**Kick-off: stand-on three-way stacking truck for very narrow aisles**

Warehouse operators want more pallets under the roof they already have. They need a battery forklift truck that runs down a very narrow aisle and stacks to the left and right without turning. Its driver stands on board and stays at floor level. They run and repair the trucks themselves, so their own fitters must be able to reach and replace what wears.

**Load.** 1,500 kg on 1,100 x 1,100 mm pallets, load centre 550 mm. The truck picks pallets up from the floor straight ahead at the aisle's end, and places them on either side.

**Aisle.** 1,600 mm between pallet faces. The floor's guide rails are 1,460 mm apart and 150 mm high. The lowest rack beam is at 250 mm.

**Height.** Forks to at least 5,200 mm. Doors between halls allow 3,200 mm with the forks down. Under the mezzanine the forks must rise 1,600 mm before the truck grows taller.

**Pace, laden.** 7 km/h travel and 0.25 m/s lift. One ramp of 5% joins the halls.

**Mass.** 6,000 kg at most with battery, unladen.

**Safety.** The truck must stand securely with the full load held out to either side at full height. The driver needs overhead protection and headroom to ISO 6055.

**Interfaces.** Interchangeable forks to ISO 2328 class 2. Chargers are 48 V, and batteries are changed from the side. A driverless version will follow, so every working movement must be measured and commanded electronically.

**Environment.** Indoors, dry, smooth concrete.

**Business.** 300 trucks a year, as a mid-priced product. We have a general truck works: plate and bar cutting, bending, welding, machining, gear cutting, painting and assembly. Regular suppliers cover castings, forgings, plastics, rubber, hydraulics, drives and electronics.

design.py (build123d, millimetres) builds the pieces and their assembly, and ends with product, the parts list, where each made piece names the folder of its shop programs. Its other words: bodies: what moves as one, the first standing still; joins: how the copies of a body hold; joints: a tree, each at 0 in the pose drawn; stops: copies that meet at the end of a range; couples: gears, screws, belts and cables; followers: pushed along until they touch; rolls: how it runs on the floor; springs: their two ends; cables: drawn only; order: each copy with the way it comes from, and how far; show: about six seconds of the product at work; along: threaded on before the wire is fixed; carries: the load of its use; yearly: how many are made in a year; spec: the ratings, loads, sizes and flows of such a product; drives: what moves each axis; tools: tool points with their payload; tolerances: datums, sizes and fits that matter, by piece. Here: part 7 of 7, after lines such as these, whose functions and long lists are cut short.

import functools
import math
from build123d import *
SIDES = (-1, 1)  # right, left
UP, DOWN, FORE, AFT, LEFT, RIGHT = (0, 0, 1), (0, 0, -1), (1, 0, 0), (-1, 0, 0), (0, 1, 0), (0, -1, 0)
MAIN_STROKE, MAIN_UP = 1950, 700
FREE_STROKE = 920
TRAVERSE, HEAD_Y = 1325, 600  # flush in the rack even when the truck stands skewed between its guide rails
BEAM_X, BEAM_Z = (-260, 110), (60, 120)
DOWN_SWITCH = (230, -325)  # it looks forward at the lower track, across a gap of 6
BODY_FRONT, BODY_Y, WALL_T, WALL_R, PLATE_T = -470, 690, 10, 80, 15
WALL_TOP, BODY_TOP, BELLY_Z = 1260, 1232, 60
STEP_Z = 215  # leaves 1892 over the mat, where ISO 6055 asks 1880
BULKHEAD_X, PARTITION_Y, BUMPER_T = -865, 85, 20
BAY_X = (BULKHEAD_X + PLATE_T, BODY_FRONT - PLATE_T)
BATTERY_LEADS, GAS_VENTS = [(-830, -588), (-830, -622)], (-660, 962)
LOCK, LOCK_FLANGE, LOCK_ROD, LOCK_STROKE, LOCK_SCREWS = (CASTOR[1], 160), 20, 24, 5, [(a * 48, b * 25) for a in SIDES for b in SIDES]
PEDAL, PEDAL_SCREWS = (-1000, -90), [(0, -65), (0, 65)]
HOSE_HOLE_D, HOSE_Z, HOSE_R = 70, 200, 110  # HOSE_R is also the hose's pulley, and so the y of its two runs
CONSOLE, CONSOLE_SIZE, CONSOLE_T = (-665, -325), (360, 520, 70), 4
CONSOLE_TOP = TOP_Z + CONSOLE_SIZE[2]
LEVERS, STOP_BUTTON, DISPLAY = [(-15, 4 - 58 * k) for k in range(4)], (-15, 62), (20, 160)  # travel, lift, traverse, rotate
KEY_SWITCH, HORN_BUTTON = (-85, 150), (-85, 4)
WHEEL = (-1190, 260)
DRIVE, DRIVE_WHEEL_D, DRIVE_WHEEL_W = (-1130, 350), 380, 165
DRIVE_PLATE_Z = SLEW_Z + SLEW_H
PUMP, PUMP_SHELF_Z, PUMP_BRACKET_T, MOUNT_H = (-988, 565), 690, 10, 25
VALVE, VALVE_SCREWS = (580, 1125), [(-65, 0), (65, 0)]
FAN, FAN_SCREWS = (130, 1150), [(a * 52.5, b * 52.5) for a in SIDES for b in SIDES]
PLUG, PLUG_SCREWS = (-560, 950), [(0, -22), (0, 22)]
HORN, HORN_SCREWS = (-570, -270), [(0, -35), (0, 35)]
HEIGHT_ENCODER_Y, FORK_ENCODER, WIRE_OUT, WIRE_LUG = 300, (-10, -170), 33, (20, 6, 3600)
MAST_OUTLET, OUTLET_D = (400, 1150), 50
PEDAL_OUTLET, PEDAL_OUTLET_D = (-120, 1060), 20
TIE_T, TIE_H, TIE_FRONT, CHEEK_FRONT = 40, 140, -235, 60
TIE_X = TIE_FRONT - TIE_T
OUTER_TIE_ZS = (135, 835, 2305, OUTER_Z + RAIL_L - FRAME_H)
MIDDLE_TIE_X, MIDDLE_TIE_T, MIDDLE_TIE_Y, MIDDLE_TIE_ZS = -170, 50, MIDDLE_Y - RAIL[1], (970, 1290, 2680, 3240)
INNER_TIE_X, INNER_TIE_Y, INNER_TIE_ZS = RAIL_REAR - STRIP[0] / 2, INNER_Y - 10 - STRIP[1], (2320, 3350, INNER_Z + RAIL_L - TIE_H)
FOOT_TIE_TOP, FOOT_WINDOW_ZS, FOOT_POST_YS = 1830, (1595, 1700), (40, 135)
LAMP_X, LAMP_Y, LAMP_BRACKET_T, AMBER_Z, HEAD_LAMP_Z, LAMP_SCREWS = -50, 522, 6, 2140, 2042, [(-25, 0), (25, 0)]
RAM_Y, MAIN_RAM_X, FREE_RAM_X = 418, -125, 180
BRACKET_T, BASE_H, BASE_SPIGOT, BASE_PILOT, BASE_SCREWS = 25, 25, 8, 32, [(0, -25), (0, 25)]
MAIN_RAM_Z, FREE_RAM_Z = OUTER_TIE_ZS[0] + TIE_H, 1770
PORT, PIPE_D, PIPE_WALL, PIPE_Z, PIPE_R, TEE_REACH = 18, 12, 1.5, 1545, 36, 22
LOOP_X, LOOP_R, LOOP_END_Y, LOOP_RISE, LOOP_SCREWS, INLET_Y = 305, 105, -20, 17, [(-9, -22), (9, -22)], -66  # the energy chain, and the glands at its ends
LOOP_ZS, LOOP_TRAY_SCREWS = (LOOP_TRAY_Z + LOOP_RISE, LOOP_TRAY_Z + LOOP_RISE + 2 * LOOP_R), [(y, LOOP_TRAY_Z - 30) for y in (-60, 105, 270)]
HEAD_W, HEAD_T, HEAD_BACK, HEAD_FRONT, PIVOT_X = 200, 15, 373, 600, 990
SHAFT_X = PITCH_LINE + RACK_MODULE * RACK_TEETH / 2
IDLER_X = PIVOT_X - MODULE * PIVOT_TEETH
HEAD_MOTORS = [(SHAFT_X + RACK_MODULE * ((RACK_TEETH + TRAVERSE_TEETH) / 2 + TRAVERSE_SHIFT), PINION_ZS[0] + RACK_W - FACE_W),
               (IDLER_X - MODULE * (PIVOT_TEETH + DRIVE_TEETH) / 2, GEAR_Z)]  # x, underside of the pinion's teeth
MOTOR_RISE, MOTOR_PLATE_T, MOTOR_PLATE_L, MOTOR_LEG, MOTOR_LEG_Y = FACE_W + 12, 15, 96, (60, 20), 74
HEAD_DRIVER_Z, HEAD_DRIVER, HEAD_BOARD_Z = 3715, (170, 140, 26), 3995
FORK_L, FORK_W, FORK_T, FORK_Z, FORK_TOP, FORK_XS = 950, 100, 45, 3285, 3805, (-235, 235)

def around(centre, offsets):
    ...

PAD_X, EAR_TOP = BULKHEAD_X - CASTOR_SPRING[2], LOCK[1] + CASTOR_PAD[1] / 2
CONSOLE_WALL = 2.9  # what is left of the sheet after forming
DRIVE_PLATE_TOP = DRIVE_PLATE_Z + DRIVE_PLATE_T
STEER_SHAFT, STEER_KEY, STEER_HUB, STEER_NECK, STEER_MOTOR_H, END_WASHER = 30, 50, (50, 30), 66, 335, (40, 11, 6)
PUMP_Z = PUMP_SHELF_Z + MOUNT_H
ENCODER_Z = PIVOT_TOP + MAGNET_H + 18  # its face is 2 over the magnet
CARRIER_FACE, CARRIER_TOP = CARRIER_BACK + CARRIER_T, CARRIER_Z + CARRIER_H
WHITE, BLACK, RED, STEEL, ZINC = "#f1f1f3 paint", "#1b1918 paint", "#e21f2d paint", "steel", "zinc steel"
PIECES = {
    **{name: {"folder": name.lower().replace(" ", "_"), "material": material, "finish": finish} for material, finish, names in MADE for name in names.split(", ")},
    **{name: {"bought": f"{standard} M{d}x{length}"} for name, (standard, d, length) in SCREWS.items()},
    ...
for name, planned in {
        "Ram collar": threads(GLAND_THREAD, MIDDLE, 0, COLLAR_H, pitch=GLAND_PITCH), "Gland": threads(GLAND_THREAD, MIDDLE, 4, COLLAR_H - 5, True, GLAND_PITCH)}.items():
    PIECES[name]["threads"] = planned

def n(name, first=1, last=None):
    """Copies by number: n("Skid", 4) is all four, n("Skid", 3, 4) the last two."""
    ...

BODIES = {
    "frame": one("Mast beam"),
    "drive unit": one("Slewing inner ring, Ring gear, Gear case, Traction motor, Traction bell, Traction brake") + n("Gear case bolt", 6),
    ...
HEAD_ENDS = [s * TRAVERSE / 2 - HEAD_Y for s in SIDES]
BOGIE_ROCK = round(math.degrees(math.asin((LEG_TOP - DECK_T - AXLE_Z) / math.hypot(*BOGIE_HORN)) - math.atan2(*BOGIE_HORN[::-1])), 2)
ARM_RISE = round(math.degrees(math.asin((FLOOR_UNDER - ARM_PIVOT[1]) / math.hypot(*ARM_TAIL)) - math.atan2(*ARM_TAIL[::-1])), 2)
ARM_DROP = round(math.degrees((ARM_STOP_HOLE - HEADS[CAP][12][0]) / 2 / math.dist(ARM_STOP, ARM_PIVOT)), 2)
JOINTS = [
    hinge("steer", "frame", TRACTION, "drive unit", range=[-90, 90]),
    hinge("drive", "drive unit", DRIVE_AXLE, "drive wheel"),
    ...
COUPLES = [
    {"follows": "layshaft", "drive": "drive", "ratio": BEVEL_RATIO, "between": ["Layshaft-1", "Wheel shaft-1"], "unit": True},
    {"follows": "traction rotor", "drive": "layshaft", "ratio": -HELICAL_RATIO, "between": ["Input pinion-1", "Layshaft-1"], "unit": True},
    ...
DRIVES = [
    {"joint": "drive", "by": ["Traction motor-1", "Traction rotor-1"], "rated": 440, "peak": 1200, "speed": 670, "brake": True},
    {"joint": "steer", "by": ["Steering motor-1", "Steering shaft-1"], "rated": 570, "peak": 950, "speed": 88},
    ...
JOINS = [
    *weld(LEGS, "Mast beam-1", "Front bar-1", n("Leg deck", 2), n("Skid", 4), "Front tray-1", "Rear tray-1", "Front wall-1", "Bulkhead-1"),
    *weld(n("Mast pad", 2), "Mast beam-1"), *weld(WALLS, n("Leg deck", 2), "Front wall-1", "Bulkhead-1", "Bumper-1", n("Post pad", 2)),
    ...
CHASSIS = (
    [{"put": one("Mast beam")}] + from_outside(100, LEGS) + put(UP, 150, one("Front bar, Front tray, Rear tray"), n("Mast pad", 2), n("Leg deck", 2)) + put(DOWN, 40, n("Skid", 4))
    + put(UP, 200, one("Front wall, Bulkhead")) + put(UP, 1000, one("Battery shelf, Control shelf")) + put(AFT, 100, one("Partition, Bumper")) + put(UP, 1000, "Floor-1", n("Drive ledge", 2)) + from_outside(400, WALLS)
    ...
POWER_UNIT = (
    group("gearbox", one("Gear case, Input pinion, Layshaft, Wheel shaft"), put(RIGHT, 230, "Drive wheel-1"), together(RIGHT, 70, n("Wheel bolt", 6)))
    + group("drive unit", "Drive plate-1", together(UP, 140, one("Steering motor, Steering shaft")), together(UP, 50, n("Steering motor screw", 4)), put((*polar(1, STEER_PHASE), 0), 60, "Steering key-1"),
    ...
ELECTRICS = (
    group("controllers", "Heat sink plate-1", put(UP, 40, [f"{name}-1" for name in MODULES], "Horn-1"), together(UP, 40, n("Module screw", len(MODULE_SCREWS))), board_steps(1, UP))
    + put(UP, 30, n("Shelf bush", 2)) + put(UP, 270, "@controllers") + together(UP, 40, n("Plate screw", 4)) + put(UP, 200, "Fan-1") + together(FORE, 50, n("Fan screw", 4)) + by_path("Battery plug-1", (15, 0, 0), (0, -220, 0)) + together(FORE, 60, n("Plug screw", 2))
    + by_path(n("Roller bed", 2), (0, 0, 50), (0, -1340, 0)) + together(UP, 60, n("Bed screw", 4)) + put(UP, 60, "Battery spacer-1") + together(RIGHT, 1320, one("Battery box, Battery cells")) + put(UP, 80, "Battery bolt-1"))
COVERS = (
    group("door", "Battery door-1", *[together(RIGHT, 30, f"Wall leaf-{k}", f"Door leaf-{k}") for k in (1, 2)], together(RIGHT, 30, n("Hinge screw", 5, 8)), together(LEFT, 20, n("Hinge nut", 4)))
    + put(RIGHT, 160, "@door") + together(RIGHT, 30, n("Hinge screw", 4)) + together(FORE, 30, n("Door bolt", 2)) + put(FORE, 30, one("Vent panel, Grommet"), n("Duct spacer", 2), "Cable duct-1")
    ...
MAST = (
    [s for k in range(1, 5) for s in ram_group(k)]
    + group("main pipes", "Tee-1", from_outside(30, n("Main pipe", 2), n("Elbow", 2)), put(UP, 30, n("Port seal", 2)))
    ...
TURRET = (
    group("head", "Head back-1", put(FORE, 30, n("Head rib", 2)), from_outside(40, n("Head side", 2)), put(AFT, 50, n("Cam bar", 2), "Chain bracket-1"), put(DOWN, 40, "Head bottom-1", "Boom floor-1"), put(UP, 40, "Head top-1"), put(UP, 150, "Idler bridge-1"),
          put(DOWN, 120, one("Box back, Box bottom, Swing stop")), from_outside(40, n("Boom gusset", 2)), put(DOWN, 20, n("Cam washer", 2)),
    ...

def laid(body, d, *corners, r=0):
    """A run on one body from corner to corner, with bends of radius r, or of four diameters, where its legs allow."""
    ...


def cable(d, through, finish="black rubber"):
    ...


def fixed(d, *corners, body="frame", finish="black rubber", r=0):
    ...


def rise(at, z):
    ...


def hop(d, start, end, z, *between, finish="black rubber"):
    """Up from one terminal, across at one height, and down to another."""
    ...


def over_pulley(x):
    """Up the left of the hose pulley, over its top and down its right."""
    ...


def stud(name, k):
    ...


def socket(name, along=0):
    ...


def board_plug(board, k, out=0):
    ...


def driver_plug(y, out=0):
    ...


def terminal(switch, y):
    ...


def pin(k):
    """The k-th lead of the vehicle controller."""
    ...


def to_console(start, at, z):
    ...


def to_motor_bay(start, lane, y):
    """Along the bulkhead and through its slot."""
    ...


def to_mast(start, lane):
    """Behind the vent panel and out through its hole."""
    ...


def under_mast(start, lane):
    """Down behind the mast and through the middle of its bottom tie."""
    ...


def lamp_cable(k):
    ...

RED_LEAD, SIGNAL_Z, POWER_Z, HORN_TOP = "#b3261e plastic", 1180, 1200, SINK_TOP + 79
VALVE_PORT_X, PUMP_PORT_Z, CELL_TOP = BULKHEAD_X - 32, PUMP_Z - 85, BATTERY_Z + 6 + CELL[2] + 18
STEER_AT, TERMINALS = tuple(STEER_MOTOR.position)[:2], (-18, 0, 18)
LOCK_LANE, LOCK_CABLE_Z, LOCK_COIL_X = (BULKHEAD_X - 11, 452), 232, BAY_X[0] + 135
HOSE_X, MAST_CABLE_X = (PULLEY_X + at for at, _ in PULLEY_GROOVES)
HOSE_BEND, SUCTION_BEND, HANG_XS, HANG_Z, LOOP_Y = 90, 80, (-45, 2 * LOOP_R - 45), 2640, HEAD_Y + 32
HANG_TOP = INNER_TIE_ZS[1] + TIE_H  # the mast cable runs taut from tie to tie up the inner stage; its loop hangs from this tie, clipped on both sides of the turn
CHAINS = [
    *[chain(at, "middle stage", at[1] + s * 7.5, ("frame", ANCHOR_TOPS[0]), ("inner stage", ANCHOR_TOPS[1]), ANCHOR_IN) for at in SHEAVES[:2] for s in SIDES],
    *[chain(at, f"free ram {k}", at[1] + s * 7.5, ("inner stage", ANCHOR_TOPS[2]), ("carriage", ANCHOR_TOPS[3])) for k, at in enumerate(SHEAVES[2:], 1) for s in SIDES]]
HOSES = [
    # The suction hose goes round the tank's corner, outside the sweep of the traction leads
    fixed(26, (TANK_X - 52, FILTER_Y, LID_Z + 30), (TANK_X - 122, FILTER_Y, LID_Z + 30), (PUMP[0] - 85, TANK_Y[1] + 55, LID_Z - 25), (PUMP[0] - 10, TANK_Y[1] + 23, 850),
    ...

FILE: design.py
# Rails
#   48 V, 420 Ah battery, insulated from the frame; plug; 355 A fuse; main contactor; inverter (450 A peak, 70 mm2). After the contactor the branch fuses feed steering (50 A) and head (50 A).
#   Before the contactor a 15 A fuse and the key switch feed the converter and the inverter's key input, which pre-charges all three drivers; only then does the contactor close.
#   24 V, 20 A from the converter: vehicle controller, fan, horn (1.5 A, through its button) and, through the first contact of the stop button, both IO boards (6 A each). The second contact is read by the vehicle controller.
#   Pressing the button takes the supply from every coil: the contactor drops and cuts all five motors, both valves shut, the castor locks and all three brakes close. All drivers share one CAN bus.
#   Each IO board switches both sides of its coils. The common high side needs its own permit and an enable contact: the vehicle controller's, which opens with the pedal, or the head driver's.
#   Every output and the coil rail are read back, and tried at each start; a stuck switch or a chafed lead drops the rail. The lowering valve's current is measured and regulated.
# Loads
#   Traction motor 5 kW, 300 A peak: inverter, three leads of 50 mm2 with a loop on the steering axis. Its encoder: inverter. Its brake, 2 A: body IO board, output 2.
#   Pump motor 11 kW, 330 A: inverter, three leads of 50 mm2. Holding and lowering valves, 1.2 A each: body IO board, outputs 3 and 4. Load sensor: vehicle controller.
#   Steering motor 1 kW, 45 A peak, and its encoder: steering controller, one hybrid cable. Contactor coil, 0.8 A: output 1. Right and left lamps, 0.9 A each: output 5.
#   Castor lock, 0.5 A: output 6. It is freed only for travel with the forks under 500 high, and locks before they are raised further or traversed.
#   Four levers, display, steering sensor, pedal, tilt sensor, down switch and both height encoders: vehicle controller, one cable each.
#   With a load ahead it allows 1 km/h and stops at 1% of tilt, until the load is sideways and centred; on a slope it keeps the load so.
#   From the two heights it slows the rams before each end of their strokes, and limits the speed with a load, raised forks or forks ahead.
#   It shuts the lowering valve when the load sensor reads less than the empty carriage, so that the chains do not go slack.
#   Mast cable (2 x 6 mm2 for 48 V, 2 x 1.5 mm2 for the stopped 24 V, CAN pair): from the branch fuses over the hose pulley, in a hanging loop to the carriage, through the energy chain to the head driver.
#   Traverse motor 1 kW, 40 A peak, and rotation motor 0.4 kW, 20 A peak, with their encoders: head driver, one hybrid cable each. Angle encoder: head driver.
#   Their brakes, 0.8 A each: head IO board, outputs 6 and 1; its other four outputs are spare.
SUPPLY = [
    *[fixed(14, *rise((x, y, CELL_TOP), PLUG[1]), (BAY_X[0] + 34, y, PLUG[1]), finish=finish) for x, y, finish in ((-750, -570, RED_LEAD), (-580, -550, "black rubber"))],
    hop(14, (*BATTERY_LEADS[0], PLUG[1] + 35), stud("Main fuse", 0), 1125, finish=RED_LEAD),
    hop(14, stud("Main fuse", 1), stud("Contactor", 0), 1160, finish=RED_LEAD),
    hop(14, stud("Contactor", 1), stud("Inverter", 0), 1165, finish=RED_LEAD),
    hop(14, (*BATTERY_LEADS[1], PLUG[1] + 35), stud("Inverter", 1), 1195, (-700, -100), (-630, 150)),
    hop(8, stud("Contactor", 1), stud("Branch fuses", 0), 1145, finish=RED_LEAD), hop(8, stud("Inverter", 1), stud("Branch fuses", 1), 1158),
    hop(6, socket("Branch fuses", 22), stud("Steering controller", 0), 1125, finish=RED_LEAD), hop(6, stud("Inverter", 1), stud("Steering controller", 4), 1145),
    cable(5, [("frame", socket("Main fuse", 20), UP), ("frame", terminal(KEY_SWITCH, -10), UP)], RED_LEAD), hop(5, stud("Converter", 0), terminal(KEY_SWITCH, 10), 1190, finish=RED_LEAD), hop(5, stud("Inverter", 1), stud("Converter", 3), 1145),
    hop(5, board_plug(0, 0), socket("Branch fuses", -22), 1095), hop(5, socket("Steering controller", -30), socket("Branch fuses", 13), 1110),
    hop(6, socket("Converter", -30), pin(0), 1100), hop(5, stud("Converter", 0), socket("Inverter", 30), 1172, finish=RED_LEAD),
    hop(5, stud("Converter", 1), terminal(HORN_BUTTON, 10), 1205, finish=RED_LEAD), cable(5, [("frame", (HORN[0] - 8, HORN[1] - 6, HORN_TOP), UP), ("frame", terminal(HORN_BUTTON, -10), UP)], RED_LEAD),
    hop(5, (HORN[0] - 8, HORN[1] + 6, HORN_TOP), stud("Converter", 2), 1130),
    fixed(5, *rise(socket("Converter", 30), 1150), (BAY_X[0] + 60, FAN[0], FAN[1]), (BAY_X[0] + 25, FAN[0], FAN[1])),
    fixed(5, *rise(stud("Converter", 1), 1215), *rise((CONSOLE[0] + STOP_BUTTON[0] + 22, CONSOLE[1] + STOP_BUTTON[1], CONSOLE_TOP - CONSOLE_WALL - 45), 1215)[::-1], finish=RED_LEAD),
    fixed(5, *rise(board_plug(0, 0), 1190), *rise((CONSOLE[0] + STOP_BUTTON[0], CONSOLE[1] + STOP_BUTTON[1], CONSOLE_TOP - CONSOLE_WALL - 45), 1190)[::-1], finish=RED_LEAD),
    hop(5, stud("Converter", 2), board_plug(0, 0), 1108)]
MOTOR_LEADS = [
    *[cable(12, laid("frame", 12, *rise(stud("Inverter", 2 + k), POWER_Z), (DRIVE[0] + 30, stud("Inverter", 2 + k)[1], POWER_Z), (DRIVE[0] + 30, stud("Inverter", 2 + k)[1], 1130))
            + [("drive unit", (DRIVE[0] + x, DRIVE[1] + 116, z), DOWN) for z in (DRIVE_PLATE_Z + 350, DRIVE_PLATE_Z + 270)]) for k, x in enumerate(TERMINALS[::-1])],
    *[hop(12, stud("Inverter", 5 + k), (PUMP[0] - 112, PUMP[1] + 4 + y, PUMP_Z + 250), POWER_Z, (BULKHEAD_X - 70, stud("Inverter", 5 + k)[1])) for k, y in enumerate(TERMINALS)],
    fixed(10, *rise(stud("Steering controller", 2), SIGNAL_Z), (BULKHEAD_X + 75, 225, SIGNAL_Z), (BULKHEAD_X - 80, 225, SIGNAL_Z), (*STEER_AT, 1130), (*STEER_AT, DRIVE_PLATE_TOP + STEER_MOTOR_H)),
    cable(5, laid("frame", 5, *to_motor_bay(board_plug(0, 3), 0, 280), (DRIVE[0], DRIVE[1] - 35, SIGNAL_Z), (DRIVE[0], DRIVE[1] - 35, 1100)) + [("drive unit", (DRIVE[0], DRIVE[1] - 35, DRIVE_PLATE_Z + 405), DOWN)]),
    cable(5, laid("frame", 5, *rise(socket("Inverter", -30), SIGNAL_Z), (DRIVE[0], socket("Inverter", -30)[1], SIGNAL_Z), (DRIVE[0], socket("Inverter", -30)[1], 1100))
          + [("drive unit", (DRIVE[0] - 35, DRIVE[1], DRIVE_PLATE_Z + 405), DOWN)]),
    *[fixed(5, *to_motor_bay(board_plug(0, 4 + k), 1 + k, 433 + 31 * k), (BULKHEAD_X - 160, VALVE[0] + 38 * k, SIGNAL_Z), (BULKHEAD_X - 160, VALVE[0] + 38 * k, VALVE[1] - 5), (BULKHEAD_X - 120, VALVE[0] + 38 * k, VALVE[1] - 5)) for k in (0, 1)],
    fixed(5, *to_motor_bay(board_plug(0, 7), 5, LOCK_LANE[1])[:-1], (*LOCK_LANE, SIGNAL_Z), (*LOCK_LANE, LOCK_CABLE_Z), (LOCK_COIL_X, LOCK_LANE[1], LOCK_CABLE_Z), (LOCK_COIL_X, LOCK[0], LOCK_CABLE_Z),
          (LOCK_COIL_X, LOCK[0], LOCK[1] + 18)),
    hop(5, board_plug(0, 2), socket("Contactor"), 1135)]
SIGNALS = [
    hop(5, pin(15), board_plug(0, 8), 1100), hop(5, pin(16), socket("Tilt sensor"), 1090), hop(5, pin(1), board_plug(0, 1), 1090), hop(5, pin(2), socket("Steering controller", -20), 1146), hop(5, socket("Steering controller", 20), socket("Inverter"), 1153),
    *[to_console(pin(10 + k), at, CONSOLE_TOP - CONSOLE_WALL - 40) for k, at in enumerate(LEVERS)],
    to_console(pin(9), (STOP_BUTTON[0] - 22, STOP_BUTTON[1]), CONSOLE_TOP - CONSOLE_WALL - 45),
    fixed(5, *rise(pin(3), 1165), *rise((*around(CONSOLE, [DISPLAY])[0], CONSOLE_TOP - 14), 1165)[::-1]),
    fixed(5, *to_motor_bay(pin(4), 3, 245), (WHEEL[0] + 90, WHEEL[1], BODY_TOP - 30), (WHEEL[0] + 38, WHEEL[1], BODY_TOP - 30)),
    fixed(5, *to_motor_bay(pin(5), 4, 492), (VALVE_PORT_X, VALVE[0] - 20, BODY_TOP - 25), (VALVE_PORT_X, VALVE[0] + 20, BODY_TOP - 25), (VALVE_PORT_X, VALVE[0] + 20, VALVE[1] + 40)),
    fixed(5, *rise(pin(6), 1090), (-700, PEDAL_OUTLET[0], 1090), (BAY_X[0] + 45, *PEDAL_OUTLET), (BULKHEAD_X - 25, *PEDAL_OUTLET), (BULKHEAD_X - 25, PEDAL[1], STEP_Z + 20), (PEDAL[0] + 65, PEDAL[1], STEP_Z + 20)),
    fixed(5, *to_mast(pin(7), 0), (TIE_X - 40, HEIGHT_ENCODER_Y, 760), (TIE_FRONT + 17, HEIGHT_ENCODER_Y + 40, 560),
          (TIE_FRONT + 15, HEIGHT_ENCODER_Y, 330), (TIE_FRONT + 15, HEIGHT_ENCODER_Y, OUTER_TIE_ZS[0] + TIE_H / 2 + 20)),
    fixed(5, *under_mast(pin(8), 2), (MAIN_RAM_X, FORK_ENCODER[1] + 40, BEAM_Z[1] + 9), (INNER_TIE_X, FORK_ENCODER[1], BEAM_Z[1] + 9), (FORK_ENCODER[0] - 20, FORK_ENCODER[1], BEAM_Z[1] + 9)),
    fixed(5, *under_mast(pin(14), 1), (MAIN_RAM_X - 40, -232, BEAM_Z[1] + 4), (DOWN_SWITCH[0], -232, BEAM_Z[1] + 4), (DOWN_SWITCH[0], DOWN_SWITCH[1] + 18, BEAM_Z[1] + 4)),
    *[lamp_cable(k) for k in (0, 1)],
    *[fixed(4, (LAMP_X, s * LAMP_Y, HEAD_LAMP_Z + 4), (LAMP_X - 30, s * LAMP_Y, HEAD_LAMP_Z + 4), (LAMP_X - 30, s * LAMP_Y, AMBER_Z), (LAMP_X, s * LAMP_Y, AMBER_Z)) for s in SIDES]]
ENERGY_CHAIN = [("carriage", (LOOP_X, LOOP_END_Y, LOOP_ZS[0]), LEFT), ("carriage", (LOOP_X, LOOP_Y, LOOP_ZS[0]), LEFT), ("carriage", (LOOP_X, LOOP_Y + LOOP_R, LOOP_ZS[0] + LOOP_R), UP),
                ("carriage", (LOOP_X, LOOP_Y, LOOP_ZS[1]), RIGHT), ("head", (LOOP_X, HEAD_Y + LOOP_END_Y, LOOP_ZS[1]), RIGHT)]
(TRAVERSE_X, TRAVERSE_Z), (ROTATION_X, ROTATION_Z) = ((x, z + MOTOR_RISE + MOTOR_PLATE_T) for x, z in HEAD_MOTORS)
LANE_X, TIE_UNDER, RISE_Y = SHAFT_X + 48, FOOT_WINDOW_ZS[1] - 40, 30
HEAD_LEADS = [
    cable(14, laid("frame", 14, *rise(socket("Branch fuses", -5), 1125), (BODY_FRONT - 80, 80, 1125), (BODY_FRONT - 70, MAST_OUTLET[0] - 10, MAST_OUTLET[1]), (TIE_X - 100, MAST_OUTLET[0] - 10, MAST_OUTLET[1]),
                   (TIE_X - 100, MAST_OUTLET[0] - 10, HOSE_Z - 16), (TIE_X - 100, HOSE_R + 14, HOSE_Z - 16), (TIE_X, HOSE_R + 14, HOSE_Z - 16))
          + laid("frame", 14, (TIE_FRONT, HOSE_R + 14, HOSE_Z - 16), (MAST_CABLE_X, HOSE_R, HOSE_Z - 16), (MAST_CABLE_X, HOSE_R, 700), r=LOOP_R) + over_pulley(MAST_CABLE_X)
          + laid("inner stage", 14, (MAST_CABLE_X, -HOSE_R, FOOT_TIE_TOP), (MAST_CABLE_X, -HOSE_R, TIE_UNDER), (HANG_XS[0], RISE_Y, TIE_UNDER),
                 (HANG_XS[0], RISE_Y, HANG_TOP), (HANG_XS[0], INLET_Y, HANG_TOP), (HANG_XS[0], INLET_Y, INNER_TIE_ZS[1]))
          + [("free ram 1", (HANG_XS[0], INLET_Y, HANG_Z), DOWN), ("free ram 1", (HANG_XS[0] + LOOP_R, INLET_Y, HANG_Z - LOOP_R), FORE), ("free ram 1", (HANG_XS[1], INLET_Y, HANG_Z), UP)]
          + laid("carriage", 14, (HANG_XS[1], INLET_Y, LOOP_ZS[0] - 46), (HANG_XS[1], INLET_Y, LOOP_ZS[0]), (LOOP_X, INLET_Y, LOOP_ZS[0]), (LOOP_X, LOOP_END_Y, LOOP_ZS[0]), r=44) + ENERGY_CHAIN[1:-1]
          + laid("head", 14, (LOOP_X, HEAD_Y + LOOP_END_Y, LOOP_ZS[1]), (LOOP_X, HEAD_Y + INLET_Y, LOOP_ZS[1]), (driver_plug(0, 46)[0], HEAD_Y + INLET_Y, LOOP_ZS[1]), driver_plug(-44, 46), driver_plug(-44), r=44)),
    cable(28, ENERGY_CHAIN, "black plastic"),
    cable(8, [("head", driver_plug(40), FORE), ("head", (TRAVERSE_X - 14, HEAD_Y + 48, TRAVERSE_Z + 190), FORE)]),
    fixed(8, driver_plug(48), driver_plug(48, 70), (LANE_X, HEAD_Y + 45, ROTATION_Z + 52), (ROTATION_X - 185, HEAD_Y + 45, ROTATION_Z + 52), body="head"),
    *[fixed(5, driver_plug(32 * s), driver_plug(32 * s, 18), (SHAFT_X - 26, HEAD_Y + 50 * s, HEAD_BOARD_Z - 30), board_plug(1, k, 17), board_plug(1, k), body="head") for k, s in enumerate(SIDES[::-1])],
    fixed(5, driver_plug(-37), driver_plug(-37, 26), (SHAFT_X - 14, HEAD_Y - 58, HEAD_BOARD_Z - 45), board_plug(1, 8, 22), board_plug(1, 8), body="head"),
    fixed(5, board_plug(1, 7), board_plug(1, 7, 90), (TRAVERSE_X, HEAD_Y, TRAVERSE_Z + 340), (TRAVERSE_X, HEAD_Y, TRAVERSE_Z + 270), body="head"),
    fixed(5, board_plug(1, 2), board_plug(1, 2, 95), (LANE_X, HEAD_Y + 20, ROTATION_Z + 52), (ROTATION_X - 203, HEAD_Y + 20, ROTATION_Z + 52), body="head"),
    fixed(5, driver_plug(-27), driver_plug(-34, 12), driver_plug(-34, 85), (SHAFT_X + 70, HEAD_Y - 66, ENCODER_Z + 20), (IDLER_X, HEAD_Y - 66, ENCODER_Z + 20), (PIVOT_X, HEAD_Y - 66, ENCODER_Z - 8),
          (PIVOT_X, HEAD_Y - 28, ENCODER_Z - 8), body="head")]
DRAW_WIRES = [cable(1, [("frame", (*at, low), UP), (body, (*at, high), UP)], STEEL) for at, low, body, high in (
    ((MIDDLE_TIE_X, HEIGHT_ENCODER_Y), OUTER_TIE_ZS[0] + TIE_H / 2 + WIRE_OUT, "middle stage", MIDDLE_TIE_ZS[0]), ((FORK_ENCODER[0] + WIRE_OUT, FORK_ENCODER[1]), BEAM_Z[1] + 64, "carriage", WIRE_LUG[2]))]
CABLES = CHAINS + HOSES + SUPPLY + MOTOR_LEADS + SIGNALS + HEAD_LEADS + DRAW_WIRES
PAYLOAD, LOAD_CENTRE, RELIEF_BAR = 1500, 550, 220
product = {
    "name": "15 three-way turret truck",
    "yearly": 300,
    "pieces": PIECES,
    "bodies": BODIES,
    "joins": JOINS,
    "joints": JOINTS,
    "couples": COUPLES,
    "drives": DRIVES,
    "stops": [
        {"joint": "main lift", "at": -MAIN_UP, "between": ["Ram guide-1", "Ram base-1"]},
        {"joint": "main lift", "at": MAIN_STROKE - MAIN_UP, "between": ["Stop tube-1", "Gland-1"]},
        {"joint": "free lift", "at": -FREE_STROKE, "between": ["Ram guide-3", "Ram base-3"]},
        {"joint": "free lift", "at": 0, "between": ["Ram guide-3", "Gland-3"]},
        *[{"joint": "traverse", "at": at, "between": ["Bearer roller-1", f"End stop-{k}"]} for k, at in enumerate(HEAD_ENDS, 1)],
        *[{"joint": "rotate", "at": at, "between": [f"Buffer-{k}", "Swing stop-1"]} for k, at in enumerate((0, 180), 1)],
        *[{"joint": f"bogie {k}", "at": s * BOGIE_ROCK, "between": [f"Bogie plate-{2 * k}", f"Leg deck-{k}"]} for k in (1, 2) for s in SIDES],
        {"joint": "castor arm", "at": -ARM_DROP, "between": ["Arm stop screw-1", "Castor lug-2"]},
        {"joint": "castor arm", "at": ARM_RISE, "between": ["Castor ear-1", "Floor-1"]},
        *[{"joint": "castor lock", "at": s * LOCK_STROKE, "between": ["Lock plunger-1", "Castor lock-1"]} for s in SIDES]],
    "followers": [{"joint": "castor lock", "between": ["Lock plunger-1", "Rest button-1"], "toward": -1}],
    "springs": [{"copy": "Castor spring-1", "from": ["castor arm", (PAD_X, *LOCK)], "to": ["frame", (BULKHEAD_X, *LOCK)]}],
    "rolls": {"along": FORE, "wheels": [["drive", "Drive wheel-1"], ["castor wheel", "Castor wheel-1"], *[[f"load wheel {k}", f"Load wheel-{k}"] for k in range(1, 5)]], "driven_by": "drive"},
    "tools": [{"on": "Fork-1", "at": (PIVOT_X, HEAD_Y - CARRIER_FACE - FORK_T - LOAD_CENTRE, FORK_Z + FORK_T), "payload_kg": PAYLOAD}],
    "carries": [{"on": n("Fork", 2), "newtons": round(PAYLOAD * 9.81)}],
    "cables": CABLES,
    "tolerances": {"together": [["Rack", "Rack ledge"]]},
    "order": CHASSIS + POWER_UNIT + ELECTRICS + COVERS + MAST + TURRET,
    "show": [
        {"move": {"main lift": -MAIN_UP, "lift lever": 15}, "seconds": 1},
        {"move": {"free lift": -850, "steer": 40, "steering wheel": 240}, "seconds": 1},
        {"move": {"steer": 0, "steering wheel": 0, "lift lever": 0}, "seconds": 0.5},
        {"move": {"drive": 300, "travel lever": 15, "free lift": 0}, "seconds": 1.5},
        {"move": {"main lift": 300, "travel lever": 0}, "seconds": 1},
        {"move": {"traverse": -2 * HEAD_Y, "rotate": 180, "traverse lever": -15, "rotate lever": 15}, "seconds": 1.5},
        {"move": {"traverse": HEAD_ENDS[1], "traverse lever": 15, "rotate lever": 0}, "seconds": 1},
        {"move": {"main lift": 350, "traverse lever": 0, "lift lever": -15}, "seconds": 0.4},
        {"move": {"traverse": -2 * HEAD_Y, "traverse lever": -15, "lift lever": 0}, "seconds": 1}],
    "spec": {"grams": 4900000, "volts": 48,
             "loads": [{"in": barrel, "bar": RELIEF_BAR} for barrel in ("Main barrel-1", "Free barrel-1")],
             "flows": [{"of": "oil", "bar": RELIEF_BAR, "in": (x - 26, 0, z), "out": (x, -RAM_Y, base + BASE_H + 100), "bore": 8}
                       for x, z, base in ((MAIN_RAM_X, HOSE_Z, MAIN_RAM_Z), (FREE_RAM_X, PIPE_Z, FREE_RAM_Z))]},
}
